**Background**
A field-test service company runs trials of planetary navigation and sampling software in its own sand yard and in quarries. It builds its test equipment itself. It now needs a Mars rover prototype for use on Earth: a driverless wheeled vehicle with a camera mast and a robot arm. It has to find dummy sample tubes, pick them up from the ground and store them on board.

**Goals**
- Drive at 7 m a minute or more, and climb 20° of dry sand.
- Turn on the spot, and change from forward to sideways travel within 6 s.
- Keep every wheel on the ground with any one of them on a 250 mm rock. Pass over 180 mm stones on level ground.
- See from at least 1.6 m above the ground.
- Pick up tubes 20 mm in diameter, 150 mm long and 0.1 kg in mass, up to 400 mm ahead of the vehicle's front wheels, and carry two. The hand's payload is 0.8 kg.
- Work for 3 h on a charge, half of it driving and half using the arm.

**Constraints**
- Two vehicles a year, at about €90,000 each for parts and shop work.
- At most 160 kg, so that four people can lift it.
- With the arm folded, it stands within 2.1 × 2.1 m and 2.2 m high, in every driving mode.
- Each wheel takes 500 N vertically and 425 N horizontally in any direction.
- A stop, pressed at the vehicle or sent by radio, cuts all motion power and holds the vehicle on the slope. One switching element stuck closed must not defeat it. The computer keeps recording.
- Blown dry sand must stay out of drives and electronics.
- Tie-down points take 1 kN each from straps at 45°.
- Existing equipment fixes three interfaces: 25.9 V lithium batteries, tools to ISO 9409-1-50-4-M6 (the tools need no locating dowel), and masts on four M8 screws in an 80 mm square.

---

**What sand and slope ask of a wheel**

I size for the full 160 kg. On 20° of sand, with rolling resistance taken as a quarter of the wheel load, the vehicle needs 1,570 N × (0.34 + 0.23) = 900 N. With a 265 mm wheel radius and four driven wheels, that is 60 Nm each, or 80 Nm if one wheel spins. The brief's 425 N at one wheel is 113 Nm. Seven metres a minute is only 4.2 rpm, so the drives must be slow and strong.

**Four steered wheels, not six**

Skid steering is the cheapest, but it can't travel sideways. Six wheels climb better, but each extra wheel with its bracket and drive adds an estimated 12 kg. Two of them would take my 140 kg tally past the limit, and would add at least two costly gear sets. I choose four wheels, each driven and steered.

The wheelbase is 1,280 mm and the track 1,200 mm. Sideways on a 20° slope, the vehicle tips only if its centre of gravity lies above 600/tan 20° = 1,650 mm, where there is little but the camera head.

A road tyre, 530 × 150 mm with a foam insert, costs far less than a sprung metal wheel and can't go flat. Its rim is a rolled aluminium strip welded to a laser-cut spoke plate. Printed nylon sectors keep the beads on.

**Keeping four wheels on the ground**

On a rigid frame, a 250 mm rock would lift a wheel. I hang each side's two wheels on a rocker and link the rockers so that they turn oppositely. The rock then asks atan(250/1,280) = 11° between them, or 5.5° each. Rubber-buffered stops stand at ±20°.

A bevel differential would need a gearbox across the body. A cross bar with two ball-ended rods does the same with laser-cut plates. Each rod carries half the body's pitching moment: 100 Nm puts 50/0.07 = 710 N in each.

The rocker tubes are 50 × 3 mm 6061-T6, bonded and cross-bolted, since welding would soften them. At the socket's mouth, 500 N × 0.51 m + 425 N × 0.68 m = 545 Nm gives 111 MPa. Each rocker turns on two tapered roller bearings with 40 mm bores, 91 mm between centres.

**A wheel that steers about its own middle**

The steering axis passes through the wheel's middle plane, so traction doesn't twist the steering. The bracket's leg stands outboard when driving straight and sweeps the outer side, away from the body, but for the last 5° at each end. Steering runs ±95°, with a hardened pin as hard stop at ±100°.

The knee between top arm and leg takes 425 N × 0.59 m + 500 N × 0.19 m = 346 Nm. Two gussets with dowels 58 mm apart carry it at 3.0 kN a dowel, or 105 MPa in shear. Arm, leg and gussets are screwed together, reamed in one pass and kept as a set, so hole spacing can't spoil the fit.

The leg is 20 mm plate with a milled cable channel. It is weakest at the lowest cover screws: 240 Nm over 1,900 mm³ gives 126 MPa, about half of yield.

At a drive's repeated peak, 464 N at the ground puts 406 Nm on the rocker's tip. Two 10 mm dowels, 42 mm apart, take it alone at 123 MPa.

**Eight slim actuators**

Worm gears would hold without power, but waste much of the battery. I use strain-wave sets behind small planetary gearmotors.

- **Wheel:** 6:1 and 160:1, rated 75 Nm mean and 123 Nm repeated peak, at 5 rpm. Climbing needs 60 Nm and the brief's peak is 113 Nm. Eight class 12.9 screws hold the flexspline by friction to 8 × 9 kN × 0.15 × 15 mm = 162 Nm; dowels back them up to the momentary 204 Nm.
- **Steering:** 19:1 and 100:1, 64 Nm mean and 107 Nm peak, at 18°/s. Turning in sand needs an estimated 71 Nm for a few seconds. The crossed-roller bearing sees 464 N × 0.685 m = 318 Nm, equal to 2 × 318/0.085 = 7.5 kN, against 27.7 kN static capacity.

Housings are turned in 6061, with all gear seats bored in one chucking so that they share an axis. Lip seals close the outputs, and a desiccant breather vents each wheel drive.

**An arm that starts low**

With the gripper upright over a tube, the wrist stands 283 mm above the ground. From a shoulder at deck height, 0.9 m up and at the body's front edge, the arm would end 140 mm short of the tyres' front. I therefore bolt it to the front wall, with its shoulder 530 mm high and 696 mm ahead of the middle. It reaches 680 mm further, which is 470 mm past the tyres.

A finished industrial arm of this reach weighs around 20 kg. Six bought joint actuators weigh 4.3 kg; printed nylon shells with bonded aluminium liners join them, and an aluminium spar takes the upper arm's bending.

| Joint | Estimated need with 0.8 kg, full stretch | Rated |
|---|---|---|
| Base, shoulder | 37 Nm | 32 Nm |
| Elbow | 16 Nm | 32 Nm |
| Roll and wrist joints | 5 Nm | 13 Nm |

With a 0.1 kg tube the shoulder needs 30 Nm. With the full payload, the controller keeps the reach under 720 mm. The joints have no brakes, so the folded wrist rests in a padded cradle.

**Mast and body**

The mast is a 40 × 4 mm square tube on the fixed M8 square. It carries a bought pan-tilt unit whose worm gears hold it without power. Tilting the cameras takes 1.6 kg × 0.08 m, or 1.3 Nm, against 6 Nm.

The body is a TIG-welded frame of 25 mm square tube, drilled after welding so that distortion doesn't shift the holes. Panels are 2 mm sheet, and foam seals, a full floor tray and grommets keep sand out. At two vehicles a year nothing earns tooling: plates are laser-cut, round pieces turned, odd shapes printed in nylon.

**Power, stops and cables**

The battery holds 25.9 V × 40 Ah = 1,036 Wh. Driving at 3 A a wheel for half the time averages 155 W, the arm at 3.3 A for the other half 43 W, computer and network 85 W, and idle drivers an estimated 44 W. That is 327 W, or 3.2 h.

Two relays in series feed everything that moves. Each has its own loop through both stop buttons and the radio receiver, so one welded relay still leaves a break. The computer is fed ahead of them. At a stop, spring brakes close on the wheel motors.

Steering never makes a full turn, so wheel cables hang in free loops and need no slip rings. The arm's joints have slip rings inside.

**Building and servicing it**

Frame, pivots and differential come first, then the mast, battery box and front wall. The electronics tray slides in from the side before the side panels close. Rockers with their corners follow, then battery, lid and arm. A wheel comes off with six M6 screws. The battery lies under the antenna deck, so it is charged in place through a rear socket.

**Check against the brief**

- **Mass:** met by estimate. The tally is 140 kg, over my 130 kg budget but under 160 kg, which leaves 20 kg for the parts still missing; to be weighed.
- **Size:** met. At most 1.88 × 1.80 m with the clip-on action camera, and about 2.0 m high over the head's cables.
- **Speed:** met, 8.3 m a minute.
- **Slope:** to be tested; torque suffices while all four wheels grip, at 60 of 75 Nm, but grip is unproven. With one spinning, 80 Nm is over the mean rating; how long motors and gears bear that has to be worked out.
- **Turning:** on the spot, met, as it takes atan(640/600) = 47° of the 95° each way; sideways in 5 s, torque in sand to be tested.
- **Rock and stones:** met, with 20° of rocker travel and 201 mm under the foot covers.
- **Wheel loads:** the members worked above hold; a whole corner is to be load-tested.
- **View:** met, main lenses at 1.85 m.
- **Tube pickup:** reach met at 470 mm, and the rack holds two. The fingertips end at the tube's groove, which leaves 3 mm of air under them; 4 mm longer, they would pass 1 mm below a tube and strike a hard floor. Picking from rock is to be tested.
- **Payload:** missed at full stretch, where 0.8 kg can be held for seconds only. Base and shoulder need actuators rated for 37 Nm and for the weight that brakes add to the arm; their size, and shells to suit, have to be worked out.
- **Running time:** 3.2 h by estimate without the arm's brakes, a thin margin. For 3 h they may average 1,036/3 − 327 = 18 W at most; to be tested. The sum counts a new battery's full charge and no steering. Ageing, cold and steering can use up those 18 W, so a larger battery and its room have to be worked out.
- **Stop:** the circuit provides for the power cut and the recording; both, and the brakes' hold, are to be tested. Holding the arm is missed: unfolded, it sinks slowly after a stop and can trap a hand. Its joints need spring brakes that can be released by hand; their room in the shells, weight and current have to be worked out, and the current eats into the thin running time.
- **Sand:** missed at the rockers, where the servo drives' covers are open at both ends and the distributors' outlets have unsealed plugs, and at the four head cameras, the mast's radio and the odometry camera, whose RJ45 and USB-C plugs stand in the open; elsewhere to be tested. These cameras and the radio need sealed connectors. The covers need end walls with cable grommets and the outlets sealed plugs; the cables' way through the walls has to be worked out, and the drives' heat must then be tested.
- **Tie-down:** to be load-tested. The four eyes are rated 1 kN at 45°, which holds only for a fully seated collar. Their 20 mm collars would overhang the axle hangers' 15 mm plates by 2.5 mm a side, so 4 mm pads, welded on both faces, widen the edge to 23 mm.
- **Interfaces:** met. The battery has 25.9 V, and the mast stands on four M8 screws in an 80 mm square. The hand ends in a bonded aluminium flange with the standard's bolt circle, pilot and four M6 threads, 8 mm deep. The gripper's own screws come from inside, midway between them; alone, they would ask a tool for M6 threads where the standard gives it through holes.
- **Cost:** not costed. Four wheels, road tyres and tool-free processes serve it, but parts and shop work have to be priced against the €90,000 before release.

**A sinking arm and open covers**

The model that follows lacks five things asked for above: the arm's brakes, the stronger actuators at its base and shoulder, the larger battery, the sealing of the rockers' covers and outlets, and the sealed connectors of cameras and radio. All of them hold up its release.

design.py (build123d, millimetres) builds the pieces and their assembly, and ends with product, the parts list, where each made piece names the folder of its shop programs. Its other words: bodies: what moves as one, the first standing still; joins: how the copies of a body hold; joints: a tree, each at 0 in the pose drawn; stops: copies that meet at the end of a range; loops: pins that close a linkage; couples: gears, screws, belts and cables; rolls: how it runs on the floor; order: each copy with the way it comes from, and how far; show: about six seconds of the product at work; along: threaded on before the wire is fixed; yearly: how many are made in a year; spec: the ratings, loads, sizes and flows of such a product; drives: what moves each axis; tools: tool points with their payload; harnesses: wires and cables with their ends, holds and runs, cut to length; tolerances: datums, sizes and fits that matter, by piece. Part 1 of 5:

FILE: design.py
"""Sample-fetching test rover: four steered wheels on two rockers, a camera mast and a six-axis arm. Front is +x."""
from collections import defaultdict, namedtuple
from contextlib import contextmanager
from functools import cache, wraps
from math import asin, cos, degrees, hypot, radians, sin, tan

from build123d import *


# Running gear
HALF_BASE, HALF_TRACK = 640, 600
TYRE_R, TYRE_W, TREAD_DEPTH, TREAD_PITCHES = 265, 150, 4.5, 30
RIM_R, RIM_W, RIM_T = 166.1, 116, 4  # 13 M/C bead seat of ISO 4249-3; a rolled strip has no 5 degree taper
TREAD_HALF, SPOKES, SPOKE_T = 69, 6, 10
BEAD_SECTORS, RIB_PITCH, RIB_T, BEAD_SCREW_Z = 3, 20, 4, 25
STEER_Z, STEERED, STEER_RANGE = 670, 90, 95
PLATE_T, BRACKET_W, CHANNEL_W, CHANNEL_DEPTH, NECK_W, COVER_T, GUSSET_T = 20, 76, 30, 15, 12, 2, 4

# Actuators; z runs from the output face to the motor end
ACT_L, ACT_D, BELL_TOP, ACT_FACE = 175, 64, 52, 8
ROLLER_Z, CLAMP_T, CLAMP_GAP = 9, 4, 0.3  # retainer and clamp ring stand off by the gap, so that they still bear on a bearing that is 0.12 narrow
SPLINE_TOP, WEB_Z, PILOT_D, END_PCD, GEARHEAD_PCD = 40, 46, 40, 54, 35
Gearing = namedtuple("Gearing", "ratio flange_d flange_top bell_d retainer_pcd retainer_screws bore roller_d roller_top shoulder_d clamp_pcd clamp_screws "
                                "lift spline_d spline_z spline_pcd cup_d cup_z cup_pcd cup_screws hub_z output_pcd output_screw")  # gearing and motor stand higher by lift
STEERING = Gearing(ratio=100, flange_d=120, flange_top=27, bell_d=96, retainer_pcd=110, retainer_screws=12, bore=70, roller_d=100, roller_top=22, shoulder_d=92, clamp_pcd=62, clamp_screws=12,
                   lift=5, spline_d=70, spline_z=32, spline_pcd=62, cup_d=51, cup_z=6, cup_pcd=23, cup_screws=6, hub_z=26, output_pcd=62, output_screw=5)  # size 20 strain-wave set, bearing RB7013
DRIVE = Gearing(ratio=160, flange_d=116, flange_top=22, bell_d=94, retainer_pcd=106, retainer_screws=8, bore=80, roller_d=96, roller_top=17, shoulder_d=90, clamp_pcd=72, clamp_screws=6,
                lift=0, spline_d=85, spline_z=33, spline_pcd=76, cup_d=63, cup_z=23, cup_pcd=30, cup_screws=8, hub_z=31, output_pcd=60, output_screw=6)  # short size 25 set, bearing RA8008
PORT_Z, MOTOR_END, BRAKE_L, ENCODER_L = 152, 141, 14, 8
CODE_D, CODE_BORE, CODE_H, AIR_GAP, SPIGOT_D, SPIGOT_L = 80, 75, 8, 0.5, 55, 2.5  # the steering's code ring, and the spigot that centres its carrier
READER_SEAT, READER_TOP, READER_W, READER_T, READER_NOSE = 47, 42, 19, 5, 5  # the read head on its milled flat
CODE_Z = STEERING.roller_top + CLAMP_T
SENSOR_Z = CODE_Z + CODE_H / 2
WHEEL_CABLE_D, STEER_CABLE_D, ENCODER_CABLE_D, COAX_D, BORE_Y = 6.2, 5.6, 4.4, 2.5, 4.3  # glands have a bore for each cable, so far from their middle
OVERRUN, STOP_PIN_D, STOP_SLOT_W = 5, 6, 8  # the steering's hard stops lie so many degrees past the controller's limits
COLLAR_Z, COLLAR_H, NOSE_X, NOSE_Y = 138, 35, 64, 15

# Wheel bracket
LEG_X = SPOKE_T / 2 + ACT_L
REACH = LEG_X + PLATE_T
LEG_L = STEER_Z - PLATE_T - TYRE_R
LOOP_X, ARM_CHANNEL_X, LEG_CHANNEL_X, LEG_BORE, KNEE_SINK = 84, 68, 60, 30, 8.5
GLAND_X, GLAND_W, GLAND_T, GLAND_SQUEEZE, NECK_END = 48, 22, 6, 0.5, 30
GUSSET_ROW, GUSSET_COLUMN, GUSSET_X, GUSSET_DROP = (118, 138, 158, 178), (61, 79, 97), 96, 118  # from the steering axis; below the top face
GUSSET_PIN_XS, GUSSET_PIN_DROPS = (106, 168), (50, 108)  # dowels that carry the knee's moment
WHEEL_SOCKETS = {"Motor socket": (LOOP_X, -6), "Encoder socket": (LOOP_X + 22, 6)}

# Rocker; z runs outboard along the pivot
PIVOT_Z, ROCK, TUBE_Y, TUBE_LIFT, RISE = 600, 20, 500, 25, 23
TUBE_D, TUBE_WALL, TUBE_END, BOND_GAP = 50, 3, 755, 0.15
HUB_W, HUB_R, HUB_FLAT, HUB_PCD, CAP_PCD = 64, 54, 50, 64, 95
SOCKET_L, SOCKET_D, SOCKET_FLOOR, SOCKET_PCD, SOCKET_PIN_PCD, SOCKET_BOLT = 90, 58, 15, 30, 40, 60
SLEEVE_L, SLEEVE_W, SLEEVE_DROP, SLEEVE_PITCH = 60, 62, 35, 36
TIP_PIN_D, TIP_PIN_DROP, TIP_PIN_PITCH = 10, 21, 42  # two dowels take the wheel's peak 407 Nm without friction: 9.7 kN each, 123 MPa in shear
TIP_D, TIP_T, TIP_H, TIP_WALL, TIP_BORE, TIP_CLIP, LOOP_D = 68, 30, 68, 16, 24, (28, 45), 10.5
BOX_AT, BOX_L, BOX_H, BOX_OUT, BOX_IN, BOX_BASE_T, BOX_T = 272, 150, 104, -34, 58, 8, 1.5
SADDLE_X, SADDLE_T, SADDLE_TOP, SERVO_YS, SERVO_L = 90, 10, 32, (-9, 33), 90
AXLE_END, AXLE_PCD, STOP_PCD, STOP_T, DOG_W, DOG_H, BUFFER_R = 436, 90, 94, 12, 40, 28, 70
TAPER_ZS, TAPER_W, SHAFT_END = (316, 407), 19, 215  # 32008 bearings
AXLE_START, SEAL_LAND_D = 294, 35  # the inboard seal lies inside the hanger
TORQUE_END, TORQUE_BOLTS, LEVER_R, LEVER_T = 265, (228, 252), 70, 15
TORQUE_D, TORQUE_WALL, BUSH_D, BAR_T, BAR_SEAT_D, BAR_SEAT_L, BAR_BEARING_W, KEEL_T = 40, 5, 44, 15, 41.98, 12.2, 12, 15
ROD_D, ROD_Y, BAR_X, BALL_W, SPACER_L, ROD_START = 14, 65, -325, 12, 3, 28
HUB_Z = TUBE_Y - HUB_W / 2
TUBE_START = HUB_FLAT + SOCKET_FLOOR
SLEEVE_AT = HALF_BASE / cos(radians(RISE)) - 8
TIP_Y = HALF_TRACK - TUBE_Y - SLEEVE_W / 2
ROD_Z = PIVOT_Z - LEVER_R
BAR_GAP = BALL_W / 2 + SPACER_L
BAR_FACE = BAR_GAP + BAR_T

# Body
BODY_X, BODY_Y, BODY_Z, FRAME_TOP = 385, 308, 655, 877
RAIL, RAIL_WALL, PANEL_T, FLOOR_T, HANGER_T = 25, 3, 2, 2, 15
FOAM_T, FOAM_GAP, PAD_GAP = 8, 5, 6  # squeezed to these gaps under the lid and on the battery, but drawn free
VENT_D, VENT_AT, HANGER_HALF, EYE_LIFT, EYE_PAD_W, EYE_PAD_T = 3.5, 150, 88, 22, 24, 4
FLOOR_RAIL_XS, STRUT_X, STRUT_DROP = (-277.5, -62, 62, 310), 68, 15
PANEL_XS, LID_XS, END_YS, FLOOR_SCREW_Y = (-330, -150, 150, 330), (-240, 0, 240), (-230, -90, 90, 230), 255
SILL_XS, POST_ZS = [x for x in range(-360, 361, 30) if x not in PANEL_XS], range(-72, 73, 24)  # close rows of screws along the side panels' edges
WINDOW_X, WINDOW_L, WINDOW_W, SIDE_SOCKET_Z = -52, 220, 310, 775
REAR_L, REAR_Y, REAR_Z, REAR_TOP, REAR_LIP = 285, 296, 652, 886, 24  # the battery box laps the corner posts by 13
REAR_FOAM_T, REAR_FOAM_GAP = 3, 2  # the battery lid's gasket is squeezed to the gap, but drawn free
BEAM_X, BEAM_Z, BEAM_Y, BEAM_WALL, BEAM_POST_Y, STAY_Y, STAY_T, STAY_ZS = -430, 960, 450, 2, 190, 410, 3, (820, 850)  # the beam ends inboard of the rockers' sweep
RAIL_X, RAIL_Y = BODY_X - RAIL / 2, BODY_Y - RAIL / 2
RAIL_ZS = (BODY_Z + RAIL / 2, FRAME_TOP - RAIL / 2)
CROSS_L = 2 * (BODY_Y - RAIL)
KEEL_Z = PIVOT_Z - STRUT_DROP - RAIL / 2
FLOOR_Z = BODY_Z + RAIL + FLOOR_T
DECK_Z = FRAME_TOP + FOAM_GAP + PANEL_T
REAR_X, LIP_Z = -BODY_X - REAR_L / 2, REAR_TOP - REAR_FOAM_GAP
REAR_STOP, CHARGE_SOCKET, SERVICE_SOCKET = (20, 835), (-200, 835), (-160, 835)  # y, z on the rear face
DECK_STOP, MAIN_SWITCH, WHIP = (-470, -120), (-480, 90), (-495, 850)
SOCKET_NOSE, SOCKET_BACK, ELBOW_BACK, INLET_DEPTH = 8, 5, 12, 13
ARM_SOCKET, USB_SOCKET, PASS_Z, TRAY_PASS_X = (-262, 730), (-262, 770), 800, 30
RACK_AT, RACK_H, TROUGH_X, SAMPLE_D = (345, -180), 30, 23, 20
BATTERY_SIZE, STRAP_YS = (170, 330, 140), (-100, 100)
BOARD_AT, BOARD_L, BOARD_W, BOARD_T, STANDOFF_L = (-180, 0), 200, 130, 1.6, 12
COMPUTER_AT, SWITCH_AT, CONVERTER_AT, INERTIAL_AT = (180, 170), (170, -100), (-60, 200), (-220, -200)

# Mast and head
MAST_X, MAST_W, MAST_WALL, MAST_TOP, FOOT_T, MAST_CAP_T, FOOT_PITCH = 402, 40, 4, 1660, 10, 8, 80
FOOT_BACK, FOOT_HALF, FOOT_WAY = 55, 64, (18, 26)
FOOT_X = RAIL_X - FOOT_PITCH / 2
MAST_Z = FRAME_TOP + FOOT_T
SHELF_Z, RADIO_Z, CLIP_Z, MARKER_Z, BLOCK_Z = 990, 1150, 1215, 1190, 1605
PAN_Z, TILT_X, TILT_Z, PAN_W, YOKE_W, YOKE_H, YOKE_T = 1698, 42, 1771, 90, 104, 48, 3
CAMERA_X, CAMERA_Y, CAMERA_BAR_T, RISER_Y, RISER_H, HEAD_LOOM_D = -18, 200, 5, -95, 68, 9.4

# Arm
ARM_Y, ARM_Z, ARM_PLATE_T, ARM_RING_L, ARM_PCD = -160, 530, 15, 26, 62
BASE_L, SHOULDER_L, UPPER_L, FORE_L, WRIST_L, TOOL_L = 166, 128, 410, 208, 106, 62
UPPER_ANGLE, FORE_ANGLE, TOOL_ANGLE = 90, 212, 90  # from forward, rising
LARGE_D, SMALL_D, SOCKET_WALL, SHELL_WALL, BAND, SCREW_BACK = 92, 72, 5, 3, 3, 11
LARGE_CASE, SMALL_CASE, OUTPUT_L, ELBOW_Y, UPPER_W = 45, 26, 14, 51, 46
LINER_WALL, LINER_L, LINER_PLAY, SPAR_L, SPAR_W, SPAR_H, SPAR_WALL, TOOL_FLANGE_T, TOOL_FACE_D = 2.5, 15, 0.05, 314, 20, 50, 1.5, 8, 63
GRIPPER_H, JAW_X, JAW_H, FINGER_T = 58, 12, 8, 20
STOWED_X = BASE_L + SHOULDER_L + (FORE_L + WRIST_L) * cos(radians(FORE_ANGLE))  # the folded wrist, from the arm's base
STOWED_Z = UPPER_L + (FORE_L + WRIST_L) * sin(radians(FORE_ANGLE))
CRADLE_SLOPE, CRADLE_W, CRADLE_T, CRADLE_SCREW_Z = 35, 107, 6, 145

PITCH = {3: 0.5, 4: 0.7, 5: 0.8, 6: 1, 8: 1.25, 12: 0.75, 22: 1, 40: 1.5}
CLEARANCE = {3: 3.4, 4: 4.5, 5: 5.5, 6: 6.6, 8: 9, 12: 12.2}
CLINCH = {3: (4.2, 6.3, 1.5), 4: (5.4, 7.9, 2)}  # self-clinching nuts: hole, body, height
RIVET_NUT_D = 6
CRUSH_D = {4: 8, 6: 10, 8: 14}  # sleeves that carry a screw's pull across a tube or through nylon
BEARING_PRESS, SEAL_PRESS, BEAD_PRESS = 0.05, 0.3, 1  # interference of outer rings in aluminium, of rubber seals, of the tyre's beads on their flanges
DOWEL_PRESS, DOWEL_SLIP = -0.02, 0.02  # on the diameter of a dowel's reamed holes
CUP_DOWEL_PLAY = 0.1  # the flexsplines are ordered with their dowel holes so much larger: the pilot alone centres them
UP, DOWN, FORE, AFT, LEFT, RIGHT = (0, 0, 1), (0, 0, -1), (1, 0, 0), (-1, 0, 0), (0, 1, 0), (0, -1, 0)
STANDING, HANGING = (Align.CENTER, Align.CENTER, Align.MIN), (Align.CENTER, Align.CENTER, Align.MAX)
AL, AL_SHEET, AL_HARD, STAINLESS, NYLON = "aluminium 6061-T6", "aluminium 5052-H32", "aluminium 7075-T6", "stainless steel 303", "PA12"
WHITE, BLACK, BLUE = "#f1f2f4", "#1c1d20", "#3f6fc4"


# ---------------------------------------------------------------- features

def on(x, y, z, out=UP):
    """A place on a face, with z pointing out of the material."""
    return Location(Plane((x, y, z), x_dir=LEFT if abs(out[0]) == 1 else FORE, z_dir=out))


def bolt_circle(pcd, count, z, out=UP, start=0):
    return [Rot(0, 0, start + 360 * k / count) * on(pcd / 2, 0, z, out) for k in range(count)]


def radial(d, count, z, start=45, out=FORE):
    return bolt_circle(d, count, z, out, start)


def grid(xs, ys, z, out=UP):
    return [on(x, y, z, out) for x in xs for y in ys]


def both(size, about=0):
    return about - size, about + size


def stepped(z, outside, inside=(), edge=0.5, sharp=()):
    """Half section (r, z) of a turned piece from z on; each step is (diameter, where it ends). Outer corners are chamfered."""
    def chain(steps):
        starts = [z, *(end for _, end in steps)]
        return [(d / 2, h) for (d, end), start in zip(steps, starts) for h in (start, end)]
    corners = chain(outside) + chain(inside or [(0, outside[-1][1])])[::-1]
    points = []
    for a, b, c in zip(corners[-1:] + corners, corners, corners[1:] + corners[:1]):
        convex = (b[0] - a[0]) * (c[1] - b[1]) > (b[1] - a[1]) * (c[0] - b[0])
        if edge and convex and b[0] and b not in sharp:
            points += [tuple(b[i] + (p[i] - b[i]) * edge / hypot(p[0] - b[0], p[1] - b[1]) for i in (0, 1)) for p in (a, c)]
        else:
            points.append(b)
    return points


def outline(points, plane=Plane.XY, radius=0):
    """A closed sketch through points."""
    face = Face(Wire.make_polygon(points))
    face = face if face.normal_at().Z > 0 else Face(Wire.make_polygon(points[::-1]))
    return plane * (face.fillet_2d(radius, face.vertices()) if radius else face)


def turned(section, axis=Axis.Z, mode=Mode.ADD):
    revolve(outline(section, Plane.XZ), axis, mode=mode)


def ring(d, bore, z0, z1, edge=0):
    turned(stepped(z0, [(d, z1)], [(bore, z1)], edge))


def block(xs, ys, zs, radius=0, along=Axis.Z, mode=Mode.ADD):
    """A box between limits, with the edges along one axis rounded."""
    box = Solid.make_box(xs[1] - xs[0], ys[1] - ys[0], zs[1] - zs[0], Plane((xs[0], ys[0], zs[0])))
    add(box.fillet(radius, box.edges().filter_by(along)) if radius else box, mode=mode)


def boss(place, d, height, mode=Mode.ADD):
    with Locations(place):
        Cylinder(d / 2, height, align=STANDING, mode=mode)


def strip(points, t, plane):
    """Section of sheet bent along a middle line, with an inside radius of one thickness."""
    with BuildSketch(plane) as section:
        with BuildLine():
            FilletPolyline(*points, radius=1.5 * t)
        trace(line_width=t)
    return section.sketch


pieces, makers, holes, features = {}, {}, {}, []


def drilled(places, d, depth):
    with Locations(*places):
        Cylinder(d / 2, depth, align=HANGING, mode=Mode.SUBTRACT)
    features.extend(dict(place=p, d=d, depth=depth) for p in places)


def cleared(places, size, depth):
    drilled(places, CLEARANCE[size], depth)


def sleeved(places, size, depth):
    drilled(places, CRUSH_D[size] + 0.25, depth)


def clinched(places, size, thickness=PANEL_T):
    drilled(places, CLINCH[size][0], thickness)


def tapped(places, d, depth, through=False):
    """Threads at their major diameter; a blind one is drilled three pitches deeper."""
    with Locations(*places):
        Cylinder(d / 2, depth, align=HANGING, mode=Mode.SUBTRACT)
        if not through:
            Cylinder((d - PITCH[d]) / 2, depth + 3 * PITCH[d], align=HANGING, mode=Mode.SUBTRACT)
    features.extend(dict(place=p, d=d, depth=depth, pitch=PITCH[d], through=through) for p in places)


def reamed(places, d, depth, fit, through=False):
    """Holes for dowels."""
    with Locations(*places):
        Cylinder((d + fit) / 2, depth, align=HANGING, mode=Mode.SUBTRACT)
    features.extend(dict(place=p, d=d - 0.2, depth=depth, ream=d + fit, through=through) for p in places)


def stud(place, d, length):
    with Locations(place):
        Cylinder(d / 2, length, align=HANGING)
    features.append(dict(place=place, d=d, depth=length, pitch=PITCH[d], male=True))


def piece(**entry):
    """Lists make_<piece> in the parts list, and keeps its holes and threads."""
    def register(build):
        name = build.__name__[5:].replace("_", " ").capitalize()

        @cache
        @wraps(build)
        def make():
            features.clear()
            shape = build()
            holes[build.__name__] = list(features)
            threads = [{"male": f.get("male", False), "d": f["d"], "pitch": f["pitch"], "from": point(f["place"]), "to": point(f["place"], 0, 0, -f["depth"])} for f in features if "pitch" in f]
            if threads and "bought" in entry:
                pieces[name]["threads"] = threads
            return shape
        pieces[name] = dict(entry) if "bought" in entry else dict(entry, folder=build.__name__[5:])
        makers[name] = make
        return make
    return register


def made(material, finish="aluminium", **more):
    return piece(material=material, finish=finish, **more)


def bought(what, finish, grams, **more):
    return piece(bought=what, finish=finish, grams=grams, **more)


def point(frame, x=0, y=0, z=0):
    return [round(v, 3) for v in (frame * Pos(x, y, z)).position]


def way(frame, direction=UP):
    return [round(v, 6) for v in ((frame * Pos(direction)).position - frame.position).normalized()]


# ---------------------------------------------------------------- actuator

def housing_section(g, bell, room):
    gearing = [(g.spline_d, SPLINE_TOP), (g.cup_d + 3, WEB_Z), (26, BELL_TOP)]
    seats = [(g.roller_d, g.roller_top), (g.shoulder_d, g.roller_top + 1), *room, *[(d, z + g.lift) for d, z in gearing], (44, ACT_L)]  # H7: crossed rollers take no press
    return stepped(ACT_FACE, [(g.flange_d, g.flange_top), *bell, (ACT_D, ACT_L)], seats, sharp=[(13, BELL_TOP + g.lift)])


def flange_steps(g):
    return [(PILOT_D - 0.04, 0), (g.bore + 5, ROLLER_Z), (g.bore, g.roller_top - CLAMP_GAP)]


def retainer_section(g):
    lip = [(g.bore + 10, ROLLER_Z - 1.5)] * (g.shoulder_d > g.bore + 10)
    return stepped(1, [(g.flange_d, ACT_FACE - CLAMP_GAP), (g.roller_d - 0.08, ROLLER_Z)], [(g.bore + 15, 5), *lip, (g.shoulder_d, ROLLER_Z)], 0.3)


def cup_boss(g):
    return g.cup_pcd + 9


CUP_SEAT = STEERING.cup_z + STEERING.lift
STEERING_HOUSING = housing_section(STEERING, [(STEERING.bell_d, READER_TOP), (78, BELL_TOP + STEERING.lift)], [(CODE_D + 4, CODE_Z + CODE_H + 1), (STEERING.spline_d + 3, STEERING.spline_z + STEERING.lift)])
DRIVE_HOUSING = housing_section(DRIVE, [(DRIVE.bell_d, BELL_TOP)], [(DRIVE.bore + 7, DRIVE.spline_z)])
# A recess centres the steering flexspline by its boss; a spigot centres the drive's by its bore
STEERING_FLANGE = stepped(-7, flange_steps(STEERING), [(0, CUP_SEAT), (cup_boss(STEERING) + 0.02, CUP_SEAT + 1.5), (STEERING.cup_d + 1.5, STEERING.roller_top - SPIGOT_L - 0.5),
                                                       (SPIGOT_D, STEERING.roller_top - CLAMP_GAP)], 0.4)
# Spigot and pilot keep the code ring within 0.05 of the axis, which is under one count
STEERING_CLAMP = stepped(STEERING.roller_top - SPIGOT_L, [(SPIGOT_D - 0.03, STEERING.roller_top), (STEERING.bore + 7, STEERING.roller_top + 1), (CODE_D, CODE_Z), (CODE_BORE - 0.03, SENSOR_Z + 1)],
                         [(52, CODE_Z), (70.5, SENSOR_Z + 1)], 0.3)
READER_SCREWS = grid(both(6), [READER_SEAT], READER_TOP - 4, LEFT)
DRIVE_FLANGE = stepped(-4, [*flange_steps(DRIVE), (40, DRIVE.cup_z), (DRIVE.cup_pcd - 10.04, DRIVE.cup_z + 1.5)])
STOP_PIN = Rot(0, 0, STEERED) * on(STEERING.retainer_pcd / 2, 0, ACT_FACE, DOWN)
STOP_SLOT = 2 * (STEER_RANGE + OVERRUN - degrees((STOP_SLOT_W - STOP_PIN_D) / STEERING.retainer_pcd))  # degrees between the centres of its ends
STEERING_RETAINER, DRIVE_RETAINER = retainer_section(STEERING), retainer_section(DRIVE)
STEER_SET = "strain wave reducer set, size 20, 100:1, 64 Nm mean, 107 Nm repeated peak"
DRIVE_SET = "short strain wave reducer set, size 25, 160:1, 75 Nm mean, 123 Nm repeated peak, 204 Nm momentary"
STEER_ROLLER = "crossed-roller bearing RB7013, 70 x 100 x 13, C0 27.7 kN"  # 1160 Nm static; the wheel's peak thrust gives 320
DRIVE_ROLLER = "crossed-roller bearing RA8008, 80 x 96 x 8"
DRIVE_MOTOR = "brushless servo motor 24 V 100 W with 6:1 gearhead, spring brake and serial encoder"
STEER_MOTOR = "brushless servo motor 24 V 50 W with 19:1 gearhead and serial encoder"


def clamp_screws(g, z):
    return bolt_circle(g.clamp_pcd, g.clamp_screws, z, UP, 180 / g.clamp_screws)


def retainer_screws(g, z, out=UP):
    return bolt_circle(g.retainer_pcd, g.retainer_screws, z, out, 180 / g.retainer_screws)


def cup_dowels(g, z):
    return bolt_circle(g.cup_pcd + 2, g.cup_screws // 2, z, UP, 180 / g.cup_screws)


def tail_screws(z, out=UP):
    return bolt_circle(END_PCD, 8, z, out, 22.5)


def tail_dowels(z, out=UP):
    """They centre and clock an actuator on its tip or leg."""
    return bolt_circle(END_PCD, 2, z, out, 90)


def output_dowel(z, out=UP):
    return bolt_circle(STEERING.output_pcd, 1, z, out, 30)


def actuator_housing(g, section):
    with BuildPart() as p:
        turned(section)
        cleared(retainer_screws(g, ACT_FACE, DOWN), 5, g.flange_top - ACT_FACE)
        tapped(bolt_circle(g.spline_pcd, 12, SPLINE_TOP + g.lift, DOWN), 3, 8)
        cleared(bolt_circle(GEARHEAD_PCD, 4, WEB_Z + g.lift, DOWN), 4, BELL_TOP - WEB_Z)
        tapped(tail_screws(ACT_L), 5, 16.5)
        reamed(tail_dowels(ACT_L), 5, 9, DOWEL_PRESS)
        tapped([on(ACT_D / 2, 0, PORT_Z, FORE)], 8, 11, True)  # breather, or collar screw
        if g is STEERING:
            block(both(READER_W), (READER_SEAT, g.bell_d), (g.flange_top, READER_TOP), mode=Mode.SUBTRACT)
            reamed([on(0, READER_SEAT, SENSOR_Z, LEFT)], READER_NOSE, 5.5, DOWEL_SLIP, True)
            tapped(READER_SCREWS, 3, 6)
            reamed([STOP_PIN], STOP_PIN_D, 11, DOWEL_PRESS)
    return p.part


@made(AL, "#a9abab aluminium")
def make_steering_housing():
    return actuator_housing(STEERING, STEERING_HOUSING)


@made(AL, "#a9abab aluminium")
def make_drive_housing():
    return actuator_housing(DRIVE, DRIVE_HOUSING)


def output_flange(g, section):
    """All its threads are blind, so that none leads past the seal."""
    with BuildPart() as p:
        turned(section)
        tapped(bolt_circle(g.output_pcd, 6, 0, DOWN), g.output_screw, 11.6)
        tapped(bolt_circle(g.cup_pcd, g.cup_screws, g.cup_z + g.lift), 5, 8.3)
        reamed(cup_dowels(g, g.cup_z + g.lift), 4, 9, DOWEL_PRESS)
        tapped(clamp_screws(g, g.roller_top - CLAMP_GAP), 4, 9)
        if g is STEERING:
            reamed(output_dowel(0, DOWN), 5, 9, DOWEL_PRESS)
    return p.part


@made(STAINLESS, "stainless steel")
def make_steering_flange():
    return output_flange(STEERING, STEERING_FLANGE)


@made(AL_HARD)
def make_drive_flange():
    return output_flange(DRIVE, DRIVE_FLANGE)


def bearing_retainer(g, section):
    with BuildPart() as p:
        turned(section)
        tapped(retainer_screws(g, 1, DOWN), 5, ACT_FACE - 1, True)
        if g is STEERING:
            reamed([STOP_PIN * Pos(0, 0, ACT_FACE - 1)], STOP_PIN_D, ACT_FACE - 1, DOWEL_SLIP, True)
    return p.part


@made(AL)
def make_steering_retainer():
    return bearing_retainer(STEERING, STEERING_RETAINER)


@made(AL)
def make_drive_retainer():
    return bearing_retainer(DRIVE, DRIVE_RETAINER)


@made(AL_HARD)
def make_steering_clamp_ring():
    """Clamps the bearing's inner ring and carries the code ring."""
    with BuildPart() as p:
        turned(STEERING_CLAMP)
        cleared(clamp_screws(STEERING, CODE_Z), 4, CLAMP_T)
    return p.part


@made(AL_HARD)
def make_drive_clamp_ring():
    with BuildPart() as p:
        ring(DRIVE.bore + 6, 52, 0, CLAMP_T)
        cleared(clamp_screws(DRIVE, CLAMP_T), 4, CLAMP_T)
    return p.part


def roller_ring(g, inner):
    pitch = (g.bore + g.roller_d) / 2
    with BuildPart() as p:
        ring(*((pitch - 0.1, g.bore) if inner else (g.roller_d, pitch)), ROLLER_Z, g.roller_top, 0.5)
    return p.part


@bought(STEER_ROLLER, "steel", 160)
def make_steering_bearing_inner():
    return roller_ring(STEERING, inner=True)


@bought(STEER_ROLLER, "steel", 190)
def make_steering_bearing_outer():
    return roller_ring(STEERING, inner=False)


@bought(DRIVE_ROLLER, "steel", 50)
def make_drive_bearing_inner():
    return roller_ring(DRIVE, inner=True)


@bought(DRIVE_ROLLER, "steel", 60)
def make_drive_bearing_outer():
    return roller_ring(DRIVE, inner=False)


def output_seal(g):
    with BuildPart() as p:
        ring(g.bore + 15 + SEAL_PRESS, g.bore + 5, 1, 5, 0.5)
    return p.part


@bought("lip seal 75 x 85 x 4 NBR", "black rubber", 8, material="rubber NBR")
def make_steering_seal():
    return output_seal(STEERING)


@bought("lip seal 85 x 95 x 4 NBR", "black rubber", 9, material="rubber NBR")
def make_drive_seal():
    return output_seal(DRIVE)


def circular_spline(g):
    with BuildPart() as p:
        ring(g.spline_d - 0.02, g.cup_d, g.spline_z, SPLINE_TOP, 0.5)
        cleared(bolt_circle(g.spline_pcd, 12, SPLINE_TOP), 3, SPLINE_TOP - g.spline_z)
    return p.part


def flexspline(g):
    floor, rim = g.cup_z + 3, SPLINE_TOP - 0.5
    with BuildPart() as p:
        turned(stepped(g.cup_z, [(cup_boss(g), floor - 1), (g.cup_d - 0.2, rim)], [(g.cup_pcd - 10, floor), (g.cup_d - 2, rim)], 0))
        cleared(bolt_circle(g.cup_pcd, g.cup_screws, floor), 5, 3)
        drilled(cup_dowels(g, floor), 4 + CUP_DOWEL_PLAY, 3)
    return p.part


def wave_generator(g):
    with BuildPart() as p:
        turned(stepped(g.hub_z, [(20, g.spline_z), (g.cup_d - 2.2, SPLINE_TOP)], [(12, SPLINE_TOP)], 0))
        block((5, 7), both(4), (g.hub_z, SPLINE_TOP))  # driven by the shaft's flat
    return p.part


@bought(STEER_SET, "steel", 110)
def make_steering_circular_spline():
    return circular_spline(STEERING)


@bought(STEER_SET, "steel", 50)
def make_steering_flexspline():
    return flexspline(STEERING)


@bought(STEER_SET, "steel", 120)
def make_steering_wave_generator():
    return wave_generator(STEERING)


@bought(DRIVE_SET, "steel", 125)
def make_drive_circular_spline():
    return circular_spline(DRIVE)


@bought(DRIVE_SET, "steel", 35)
def make_drive_flexspline():
    return flexspline(DRIVE)


@bought(DRIVE_SET, "steel", 100)
def make_drive_wave_generator():
    return wave_generator(DRIVE)


def gearmotor_case():
    with BuildPart() as p:
        turned(stepped(BELL_TOP - 2, [(25.96, BELL_TOP), (42, 93), (40, MOTOR_END)], [(12.1, 76), (0, MOTOR_END)]))
        tapped(bolt_circle(GEARHEAD_PCD, 4, BELL_TOP, DOWN), 4, 8)
    return p.part


def gearmotor_shaft(g):
    """A screw in its end draws the wave generator against the end of the flat."""
    end = g.hub_z + 0.3
    with BuildPart() as p:
        ring(12, 0, end, 75.9, 0.5)
        block((5, 7), both(5), (end, SPLINE_TOP), mode=Mode.SUBTRACT)
        tapped([on(0, 0, end, DOWN)], 6, 10)
    return p.part


def motor_encoder():
    with BuildPart() as p:
        ring(36, 0, 0, ENCODER_L, 1)
    return p.part


@bought(DRIVE_MOTOR, "blackened steel", 690)
def make_drive_motor():
    return gearmotor_case()


@bought(DRIVE_MOTOR, "steel", 36)
def make_drive_motor_shaft():
    return gearmotor_shaft(DRIVE)


@bought(DRIVE_MOTOR, "steel", 90)
def make_drive_brake():
    with BuildPart() as p:
        ring(38, 0, 0, BRAKE_L, 0.5)
    return p.part


@bought(DRIVE_MOTOR, "black plastic", 15)
def make_drive_motor_encoder():
    return motor_encoder()


@bought(STEER_MOTOR, "blackened steel", 600)
def make_steering_motor():
    return gearmotor_case()


@bought(STEER_MOTOR, "steel", 40)
def make_steering_motor_shaft():
    return gearmotor_shaft(STEERING)


@bought(STEER_MOTOR, "black plastic", 15)
def make_steering_motor_encoder():
    return motor_encoder()


@bought("absolute magnetic code ring 80 x 75 x 8", "blackened steel", 30)
def make_code_ring():
    with BuildPart() as p:
        ring(CODE_D, CODE_BORE, 0, CODE_H, 0.5)
    return p.part


@bought("12-bit absolute read head with pilot nose and two-screw flange, 5 V", "stainless steel", 6)
def make_read_head():
    """Its nose centres it, the flat sets its air gap, and its lower edge stands square on the housing's flange."""
    with BuildPart() as p:
        block(both(READER_W / 2), (READER_SEAT, READER_SEAT + READER_T), (STEERING.flange_top + 0.05, READER_TOP), 1, Axis.Y)
        boss(on(0, CODE_D / 2 + AIR_GAP, SENSOR_Z, LEFT), READER_NOSE - 0.02, 8)
        cleared([s * Pos(0, 0, READER_T) for s in READER_SCREWS], 3, READER_T)
    return p.part


@bought("desiccant breather M8", "aluminium", 70)
def make_breather():
    with BuildPart() as p:
        turned(stepped(0, [(14, 8), (30, 98), (24, 106), (12, 110)], edge=1.5))
        stud(on(0, 0, 0), 8, 9)
    return p.part


@bought("slit rubber multi-cable grommet 24, bores 5.6 and 4.4", "black rubber", 5, material="rubber")
def make_tip_grommet():
    with BuildPart() as p:
        turned(stepped(-8, [(TIP_BORE + SEAL_PRESS, 0), (28, 2)], edge=0.4))
        for y, d in zip(both(BORE_Y), (STEER_CABLE_D, ENCODER_CABLE_D)):
            drilled([on(0, y, 2)], d, 10)
    return p.part


@made(NYLON, f"{BLACK} plastic")
def make_collar():
    with BuildPart() as p:
        with BuildSketch():
            Circle(42)
            with PolarLocations(43, 18):
                Circle(3, mode=Mode.SUBTRACT)
            with Locations((42, 0)):
                RectangleRounded(84, 48, 16)
            Circle(ACT_D / 2 + 0.2, mode=Mode.SUBTRACT)
        extrude(amount=COLLAR_H)
        boss(on(NOSE_X, NOSE_Y, 0, DOWN), 13, 20)  # guides the read head's lead
        drilled([on(NOSE_X, NOSE_Y, COLLAR_H)], 7, COLLAR_H + 9)
        drilled([on(NOSE_X, NOSE_Y, COLLAR_H)], 3.4, COLLAR_H + 20)
        block((NOSE_X, 85), both(1.3, NOSE_Y), (-20, COLLAR_H), mode=Mode.SUBTRACT)  # the lead is pushed in through this slit
        drilled([on(84, 0, PORT_Z - COLLAR_Z, FORE)], 16, 44)
        sleeved([on(40, 0, PORT_Z - COLLAR_Z, FORE)], 8, 10)
    return p.part


# ---------------------------------------------------------------- wheel

TREAD_GROOVES = [(-2.5, 21, 44, 50), (2.6, 55, 40, 12)]  # degrees round, from the middle plane, length, slant
TYRE = "treaded tyre 150/70-13 M/C with closed-cell foam insert"
BEAD_R, BEAD_Z = RIM_R + 0.1, RIM_W / 2 + BEAD_PRESS  # the beads are cemented to the rim
CARCASS = [(BEAD_R, BEAD_Z - 12), (216, TYRE_W / 2 - 6), (TYRE_R - 32, TREAD_HALF - 5), (TYRE_R - 15, 32), (TYRE_R - 10, 0)]  # its inside: radius, from the middle plane


@bought(TYRE, "#3a3631 rubber", 3200, material="rubber")
def make_tyre():
    drop = 27
    crown = (TREAD_HALF ** 2 + drop ** 2) / (2 * drop)
    with BuildPart() as p:
        with BuildSketch(Plane.XZ):
            with BuildLine():
                ThreePointArc((TYRE_R - drop, -TREAD_HALF), (TYRE_R, 0), (TYRE_R - drop, TREAD_HALF))
                for s in (1, -1):
                    ThreePointArc((TYRE_R - drop, s * TREAD_HALF), (216, s * TYRE_W / 2), (RIM_R + 15, s * BEAD_Z))
                    Polyline(*[(r, s * z) for r, z in ((RIM_R + 15, BEAD_Z), (BEAD_R, BEAD_Z), *CARCASS)])
            make_face()
            with Locations((TYRE_R, 0)):
                Rectangle(2 * TREAD_DEPTH, 4, mode=Mode.SUBTRACT)
        revolve(axis=Axis.Z)
        for turn, z, length, slant in TREAD_GROOVES:
            lean = degrees(asin(z / crown))
            with PolarLocations(0, TREAD_PITCHES, 6.7 + turn), Locations(*[Pos(TYRE_R - crown, 0) * Rot(0, -s * lean, 0) * Pos(crown, 0) * Rot(-s * slant, 0, 0) for s in (1, -1)]):
                Box(2 * TREAD_DEPTH, 4, length, mode=Mode.SUBTRACT)
    return p.part


@bought(TYRE, "black rubber", 750, material="foam")
def make_tyre_insert():
    """Stands in for air: it carries the tread, and presses both beads out against their flanges."""
    with BuildPart() as p:
        turned(CARCASS + [(r, -z) for r, z in CARCASS[-2::-1]])
    return p.part


@made(AL_SHEET)
def make_rim():
    with BuildPart() as p:
        ring(2 * RIM_R, 2 * (RIM_R - RIM_T), *both(RIM_W / 2))
        for z in both(BEAD_SCREW_Z):
            tapped(radial(2 * RIM_R, 2 * BEAD_SECTORS, z, 1.5 * RIB_PITCH), 4, RIM_T + 0.5, True)
    return p.part


@made(AL)
def make_spoke_plate():
    with BuildPart() as p:
        with BuildSketch():
            with PolarLocations(0, SPOKES):
                Polygon((0, -17), (RIM_R, -20), (RIM_R, 20), (0, 17), align=None)
            Circle(52)
            Circle(RIM_R - RIM_T - 0.05, mode=Mode.INTERSECT)
            with PolarLocations(103, SPOKES):
                SlotOverall(92, 16, mode=Mode.SUBTRACT)
            Circle(PILOT_D / 2, mode=Mode.SUBTRACT)
        extrude(amount=SPOKE_T)
        cleared(bolt_circle(DRIVE.output_pcd, 6, SPOKE_T), DRIVE.output_screw, SPOKE_T)
    return p.part


BEAD_SCREWS = [Rot(0, 0, a) * on(RIM_R - RIM_T - RIB_T, 0, BEAD_SCREW_Z, AFT) for a in both(1.5 * RIB_PITCH)]


@made(NYLON, f"{BLACK} plastic")
def make_bead_clamp():
    """A third of a flange that keeps the tyre's bead on the rim; its ribs lie across the rim's inside."""
    inside, arc = RIM_R - RIM_T, 360 / BEAD_SECTORS - 0.4
    with BuildPart() as p:
        with PolarLocations(inside, 6, -2.5 * RIB_PITCH, 6 * RIB_PITCH):
            with Locations((0, 0, 0.3)):
                Box(2 * RIB_T, 11, RIM_W / 2 + 1, align=STANDING)
        Cylinder(inside, RIM_W, align=STANDING, rotation=(0, 0, 180), mode=Mode.INTERSECT)
        flange = stepped(RIM_W / 2, [(2 * RIM_R + 26, RIM_W / 2 + 4)], [(2 * (inside - RIB_T - 1), RIM_W / 2 + 4)], 1)
        revolve(outline(flange, Plane.XZ.rotated((0, 0, -arc / 2))), Axis.Z, arc)
        cleared(BEAD_SCREWS, 4, RIB_T + 1)
    return p.part


# ---------------------------------------------------------------- wheel bracket

KNEE_SCREWS = grid([LEG_X + PLATE_T / 2], both(26), PLATE_T - KNEE_SINK)
ARM_COVER_SCREWS = [(90, 22), (148, -20)]
LEG_COVER_SCREWS = [(x, y) for x in range(75, 351, 55) for y in both(20)]
FOOT_COVER_SCREWS = [(GLAND_X, y) for y in both(19)]
GLAND_BORES = {WHEEL_CABLE_D: (7.5, -2.5), ENCODER_CABLE_D: (10, 5.5)}  # above the channel's floor, across
LEG_EDGE = [(20, 27), (285, BRACKET_W / 2)]  # the taper: from the axle, half width
JAW_CLIP_AT = 264  # the action camera's clip, from the axle


def foot_screws(z, capped):
    """Four of the drive's tail screws hold it while its plugs go in; the other four also clamp the tail cap."""
    return [s for s in tail_screws(z) if (abs(s.position.Y) < LEG_BORE / 2) == capped]


def plate_edges(xs):
    return [on(x, s * BRACKET_W / 2, PLATE_T / 2, (0, s, 0)) for x in xs for s in (1, -1)]


@made(AL)
def make_top_arm():
    with BuildPart() as p:
        with BuildSketch() as plan:
            Circle(STEERING.flange_d / 2 + 2)
            Rectangle(REACH, BRACKET_W, align=(Align.MIN, Align.CENTER))
            fillet(plan.vertices().filter_by_position(Axis.X, 20, 50), 15)
            with Locations((REACH, 0)):
                RectangleRounded(2 * CHANNEL_DEPTH + 20, CHANNEL_W, 8, mode=Mode.SUBTRACT)
            Circle(PILOT_D / 2, mode=Mode.SUBTRACT)
        extrude(amount=PLATE_T)
        block((ARM_CHANNEL_X, REACH + 20), both(CHANNEL_W / 2), (PLATE_T - CHANNEL_DEPTH, PLATE_T), 8, mode=Mode.SUBTRACT)  # cable channel
        with BuildSketch():  # the stop pin's slot, open below so that sand falls through
            SlotArc(Edge.make_circle(STEERING.retainer_pcd / 2, Plane.XY, *both(STOP_SLOT / 2, 180)), STOP_SLOT_W)
        extrude(amount=PLATE_T, dir=UP, mode=Mode.SUBTRACT)
        cleared(bolt_circle(STEERING.output_pcd, 6, PLATE_T), STEERING.output_screw, PLATE_T)
        reamed(output_dowel(PLATE_T), 5, 7, DOWEL_SLIP)
        drilled([s * Pos(0, 0, KNEE_SINK) for s in KNEE_SCREWS], 14, KNEE_SINK)
        cleared(KNEE_SCREWS, 8, PLATE_T - KNEE_SINK)
        tapped([on(x, y, PLATE_T) for x, y in ARM_COVER_SCREWS], 3, 8)
        tapped(plate_edges(GUSSET_ROW), 5, 9.5)
        reamed(plate_edges(GUSSET_PIN_XS), 6, 14, DOWEL_PRESS)
    return p.part


@made(AL)
def make_leg():
    """x runs up from the axle, z outward."""
    edge = [*LEG_EDGE, (LEG_L, BRACKET_W / 2)]
    with BuildPart() as p:
        with BuildSketch():
            Circle(ACT_D / 2 + 2)
            add(outline(edge + [(x, -y) for x, y in edge[::-1]]))
            Circle(LEG_BORE / 2, mode=Mode.SUBTRACT)
        extrude(amount=PLATE_T)
        floor = (PLATE_T - CHANNEL_DEPTH, PLATE_T)
        block((LEG_CHANNEL_X, LEG_L + 20), both(CHANNEL_W / 2), floor, 8, mode=Mode.SUBTRACT)  # cable channel
        block((NECK_END, LEG_CHANNEL_X + 20), both(GLAND_W / 2), floor, 4.5, mode=Mode.SUBTRACT)  # the gland's seat
        block((0, NECK_END + 10), both(NECK_W / 2), floor, mode=Mode.SUBTRACT)
        cleared(tail_screws(PLATE_T), 5, PLATE_T)
        reamed(tail_dowels(0, DOWN), 5, 7, DOWEL_SLIP)
        tapped([on(LEG_L, s.position.Y, PLATE_T / 2, FORE) for s in KNEE_SCREWS], 8, 16)
        tapped([on(x, y, PLATE_T) for x, y in LEG_COVER_SCREWS + FOOT_COVER_SCREWS], 3, 8)
        tapped(plate_edges([LEG_L + PLATE_T - drop for drop in GUSSET_COLUMN]), 5, 9.5)
        reamed(plate_edges([LEG_L + PLATE_T - drop for drop in GUSSET_PIN_DROPS]), 6, 14, DOWEL_PRESS)
    return p.part


GUSSET_SCREWS = [(x, -PLATE_T / 2) for x in GUSSET_ROW] + [(LEG_X + PLATE_T / 2, -drop) for drop in GUSSET_COLUMN]
GUSSET_PINS = [(x, -PLATE_T / 2) for x in GUSSET_PIN_XS] + [(LEG_X + PLATE_T / 2, -drop) for drop in GUSSET_PIN_DROPS]


@made(AL)
def make_gusset():
    """Its dowel holes are drilled and reamed through into leg and top arm once the knee is screwed together; the four pieces stay a set."""
    with BuildPart() as p:
        extrude(outline([(GUSSET_X, 0), (REACH, 0), (REACH, -GUSSET_DROP), (LEG_X, -GUSSET_DROP), (LEG_X, -100), (GUSSET_X, -PLATE_T)], radius=3), GUSSET_T)
        cleared([on(x, y, GUSSET_T) for x, y in GUSSET_SCREWS], 5, GUSSET_T)
        reamed([on(x, y, GUSSET_T) for x, y in GUSSET_PINS], 6, GUSSET_T, DOWEL_PRESS, True)
    return p.part


@made(AL_SHEET, f"{BLUE} paint")
def make_arm_cover():
    with BuildPart() as p:
        half = BRACKET_W / 2
        extrude(outline([(62, -22), (96, -half), (REACH, -half), (REACH, half), (96, half), (62, 22)], radius=3), COVER_T)
        cleared([on(x, y, COVER_T) for x, y in ARM_COVER_SCREWS], 3, COVER_T)
        cleared([on(x, y, COVER_T) for x, y in WHEEL_SOCKETS.values()], 12, COVER_T)
    return p.part


@made(AL_SHEET, f"{BLUE} paint")
def make_leg_cover():
    edge = [(LEG_CHANNEL_X + 1, 28.5), LEG_EDGE[1], (LEG_L + PLATE_T + COVER_T, BRACKET_W / 2)]
    with BuildPart() as p:
        extrude(outline(edge + [(x, -y) for x, y in edge[::-1]]), COVER_T)
        cleared([on(x, y, COVER_T) for x, y in LEG_COVER_SCREWS], 3, COVER_T)
    return p.part


@made("rubber EPDM", "black rubber")
def make_leg_gland():
    """Pushed down over both cables into a bed of silicone; the channel's walls shut its slits, and the tail cap bears on it."""
    with BuildPart() as p:
        block((0, CHANNEL_DEPTH + GLAND_SQUEEZE), both(GLAND_W / 2 + GLAND_SQUEEZE), (0, GLAND_T), 0.5)
        for d, (x, y) in GLAND_BORES.items():
            boss(on(x, y, 0), d, GLAND_T, Mode.SUBTRACT)
            block((0, x), both(0.25, y), (0, GLAND_T), mode=Mode.SUBTRACT)
    return p.part


@made(AL_HARD)
def make_tail_cap():
    """Shuts the leg's bore and neck as far as the gland, so that the drive breathes through its desiccant only."""
    edge = [(-30, 12), (-22, 20), (20, 20), (40, 25), (LEG_CHANNEL_X, 25)]
    with BuildPart() as p:
        extrude(outline(edge + [(x, -y) for x, y in edge[::-1]], radius=3), COVER_T)
        cleared(foot_screws(COVER_T, capped=True), 5, COVER_T)
        cleared([on(x, y, COVER_T) for x, y in FOOT_COVER_SCREWS], 3, COVER_T)
    return p.part

@made(NYLON, f"{WHITE} plastic")
def make_foot_cover():
    """Shields the tail cap and laps the leg cover; its guard reaches in under the drive housing."""
    edge = [(-64, 30), (-20, 38), (20, 38), (LEG_CHANNEL_X + 6, 27)]
    with BuildPart() as p:
        extrude(outline(edge + [(x, -y) for x, y in edge[::-1]], radius=8), 20)
        fillet(p.edges().group_by(Axis.Z)[-1], 5)
        block((-63, -37), both(28), (-92, 5), 8)
        block((-60, -40), both(25), (-89, 16), 5, mode=Mode.SUBTRACT)
        drilled([on(-63, 0, z, AFT) for z in (-80, -10)], 10, 3)  # the hollow guard drains downward
        boss(on(0, 0, 0), 66, 16, Mode.SUBTRACT)
        block((20, LEG_CHANNEL_X + 10), both(40), (0, COVER_T), mode=Mode.SUBTRACT)
        drilled([on(x, y, 20) for x, y in FOOT_COVER_SCREWS], 7, 16)
        cleared([on(x, y, 4) for x, y in FOOT_COVER_SCREWS], 3, 4)
    return p.part


def keyed_mouth(z, key):
    """Two keyways, key degrees apart: each use has its own angle, so that no plug goes into another's socket."""
    boss(on(0, 0, z, DOWN), 8, 2, Mode.SUBTRACT)
    with Locations(*[Rot(0, 0, turn) * Pos(4, 0, z) for turn in (0, key)]):
        Box(1.6, 1.2, 4, mode=Mode.SUBTRACT)


def panel_socket(key, back=SOCKET_BACK):
    """It goes in from behind the panel with its lead on, and takes its nut outside; z = 0 is the panel's back."""
    with BuildPart() as p:
        ring(17, 0, -back, 0, 0.5)
        stud(on(0, 0, 0, DOWN), 12, SOCKET_NOSE)
        keyed_mouth(SOCKET_NOSE, key)
    return p.part


@bought("rear-mount push-pull socket M12 x 0.75, key 30, 4 poles 48 V 10 A, with leads", "blackened steel", 14)
def make_panel_socket():
    return panel_socket(30)


@bought("rear-mount push-pull socket M12 x 0.75, key 45, 5 poles 48 V 8 A, with moulded elbow lead", "blackened steel", 16)
def make_motor_socket():
    return panel_socket(45, ELBOW_BACK)


@bought("rear-mount push-pull socket M12 x 0.75, key 60, 4 signal poles, with moulded elbow lead", "blackened steel", 16)
def make_encoder_socket():
    return panel_socket(60, ELBOW_BACK)


@bought("rear-mount push-pull socket M12 x 0.75, key 90, 4 poles 48 V 7 A, with leads", "blackened steel", 14)
def make_arm_socket():
    return panel_socket(90)


@bought("rear-mount push-pull socket M12 x 0.75, key 120, 6 poles, with moulded USB lead", "blackened steel", 14)
def make_odometry_socket():
    return panel_socket(120)


@bought("rear-mount push-pull socket M12 x 0.75, key 145, 2 poles 48 V 15 A, with leads", "blackened steel", 14)
def make_charge_socket():
    return panel_socket(145)


@bought("rear-mount push-pull socket M12 x 0.75, key 165, 8 poles, with moulded Cat6 lead", "blackened steel", 14)
def make_service_socket():
    return panel_socket(165)


@bought("screw-in push-pull socket M12 x 0.75, key 90, 4 poles 48 V 7 A, with leads", "blackened steel", 14)
def make_arm_inlet():
    with BuildPart() as p:
        ring(17, 0, 0, SOCKET_BACK, 1)
        stud(on(0, 0, 0), 12, INLET_DEPTH)
        keyed_mouth(SOCKET_BACK, 90)
    return p.part


@bought("action camera with its own cell, on a spring jaw clip", "black plastic", 230)
def make_gooseneck_clip():
    """Grips the leg across its width; x is outward, from the leg's middle."""
    with BuildPart() as p:
        block((-22, 34), both(48), both(20), 12)
        jaws = [(half, x - JAW_CLIP_AT) for x, half in LEG_EDGE]  # their pads follow the leg's taper
        extrude(outline(jaws + [(-y, z) for y, z in jaws[::-1]], Plane.YZ.offset(-30)), 30 + PLATE_T / 2 + COVER_T, mode=Mode.SUBTRACT)
        with Locations(*[(38 + 76 * sin(radians(a)), 0, 80 - 76 * cos(radians(a))) for a in range(0, 91, 15)], *[(114, 0, z) for z in (100, 120, 140, 160)]):
            Sphere(12.5, rotation=(90, 0, 0))
        block(both(11, 114), both(9), (166, 192), 3)
    return p.part


@bought("action camera with its own cell, on a spring jaw clip", "black plastic", 120)
def make_action_camera():
    with BuildPart() as p:
        block(both(33), both(14), (0, 46), 7, Axis.Y)
        block(both(25), (13, 14), (7, 39), 2, Axis.Y, Mode.SUBTRACT)
        block((3, 30), (-20, -14), (16, 43), 5, Axis.Y)
    return p.part


# ---------------------------------------------------------------- rocker

def along_tube(along, above=0):
    """A point beside the front tube, from the pivot: forward and up."""
    a = radians(RISE)
    return along * cos(a) - above * sin(a), TUBE_LIFT + along * sin(a) + above * cos(a)


HUB_SEATS = [Location(Plane((end * along_tube(HUB_FLAT)[0], along_tube(HUB_FLAT)[1], HUB_W / 2), x_dir=(0, 0, -end), z_dir=(end * cos(radians(RISE)), sin(radians(RISE)), 0))) for end in (1, -1)]
HUB_TOP = along_tube(HUB_FLAT, 31)[1]
DOG_SCREW_ZS = both(16, HUB_W / 2)
SOCKET_SECTION = stepped(-3, [(9.9, 0), (SOCKET_D, SOCKET_L)], [(0, SOCKET_FLOOR), (TUBE_D + BOND_GAP, SOCKET_L)])
CAP_SECTION = stepped(0, [(106, 6), (85, 24), (60, 31), (36, 36)], [(79, 20), (0, 36)], 1)
PLUG_D = TUBE_D - 2 * TUBE_WALL - 0.3
PLUG_SECTION = stepped(-96, [(PLUG_D, 0), (TUBE_D, 4)], [(33, -1), (0, 4)], 1)
AXLE_WAIST = (80, BODY_Y + 16, AXLE_END - 14)
AXLE_SECTION = stepped(AXLE_START, [(75.7, BODY_Y), (106, AXLE_WAIST[1]), AXLE_WAIST[::2], (106, AXLE_END)],
                       [(68 - BEARING_PRESS, TAPER_ZS[0] + TAPER_W), (61, TAPER_ZS[1]), (68 - BEARING_PRESS, AXLE_END)], sharp=[(53, z) for z in AXLE_WAIST[1:]])
NUT_THREAD = (TAPER_ZS[0] - 11, TAPER_ZS[0] + 2)
SHAFT_SECTION = stepped(SHAFT_END, [(29.8, AXLE_START - 2), (SEAL_LAND_D, NUT_THREAD[0]), (40, TAPER_ZS[1] + TAPER_W), (48, HUB_Z - 16), (80, HUB_Z), (PILOT_D - 0.04, HUB_Z + 5)], edge=1)
POST_TOP, POST_PCD, POST_END = KEEL_Z - ROD_Z, 48, 0.5 - BAR_FACE
POST_SECTION = stepped(POST_END, [(20, BAR_FACE), (25, POST_TOP - 8), (68, POST_TOP), (9.95, POST_TOP + 8)])
TAPER = "tapered roller bearing 32008, 40 x 68 x 19"
ROD_END = "rod end M8 male, ISO 12240-4"


@made(AL)
def make_rocker_hub():
    side = [(HUB_R, -HUB_R), along_tube(HUB_FLAT, -31), along_tube(HUB_FLAT, 31)]
    with BuildPart() as p:
        with BuildSketch() as face:
            add(outline(side + [(-x, y) for x, y in side[::-1]]))
            fillet(face.vertices().group_by(Axis.Y)[0], 36)
            Circle(PILOT_D / 2, mode=Mode.SUBTRACT)
        extrude(amount=HUB_W)
        cleared(bolt_circle(HUB_PCD, 6, HUB_W), 8, HUB_W)
        tapped(bolt_circle(CAP_PCD, 6, HUB_W), 4, 8)
        for seat in HUB_SEATS:
            drilled([seat], 10, 10)
            tapped([seat * s for s in bolt_circle(SOCKET_PCD, 4, 0, UP, 45)], 8, 17)
            reamed([seat * s for s in bolt_circle(SOCKET_PIN_PCD, 4, 0)], 8, 14, DOWEL_PRESS)  # dowels take the leg's twist
        tapped([on(0, -HUB_R, z, RIGHT) for z in DOG_SCREW_ZS], 8, 15)
        tapped([on(x, HUB_TOP, HUB_W / 2, LEFT) for x in both(12)], 4, 10)
    return p.part


@made(AL)
def make_hub_cap():
    with BuildPart() as p:
        turned(CAP_SECTION)
        cleared(bolt_circle(CAP_PCD, 6, 0, DOWN), 4, 6)
    return p.part


@made(AL)
def make_tube_socket():
    with BuildPart() as p:
        turned(SOCKET_SECTION)
        cleared(bolt_circle(SOCKET_PCD, 4, 0, DOWN, 45), 8, SOCKET_FLOOR)
        reamed(bolt_circle(SOCKET_PIN_PCD, 4, 0, DOWN), 8, SOCKET_FLOOR, DOWEL_SLIP, True)
        cleared([on(SOCKET_D / 2, 0, SOCKET_BOLT, FORE)], 6, SOCKET_D)
    return p.part
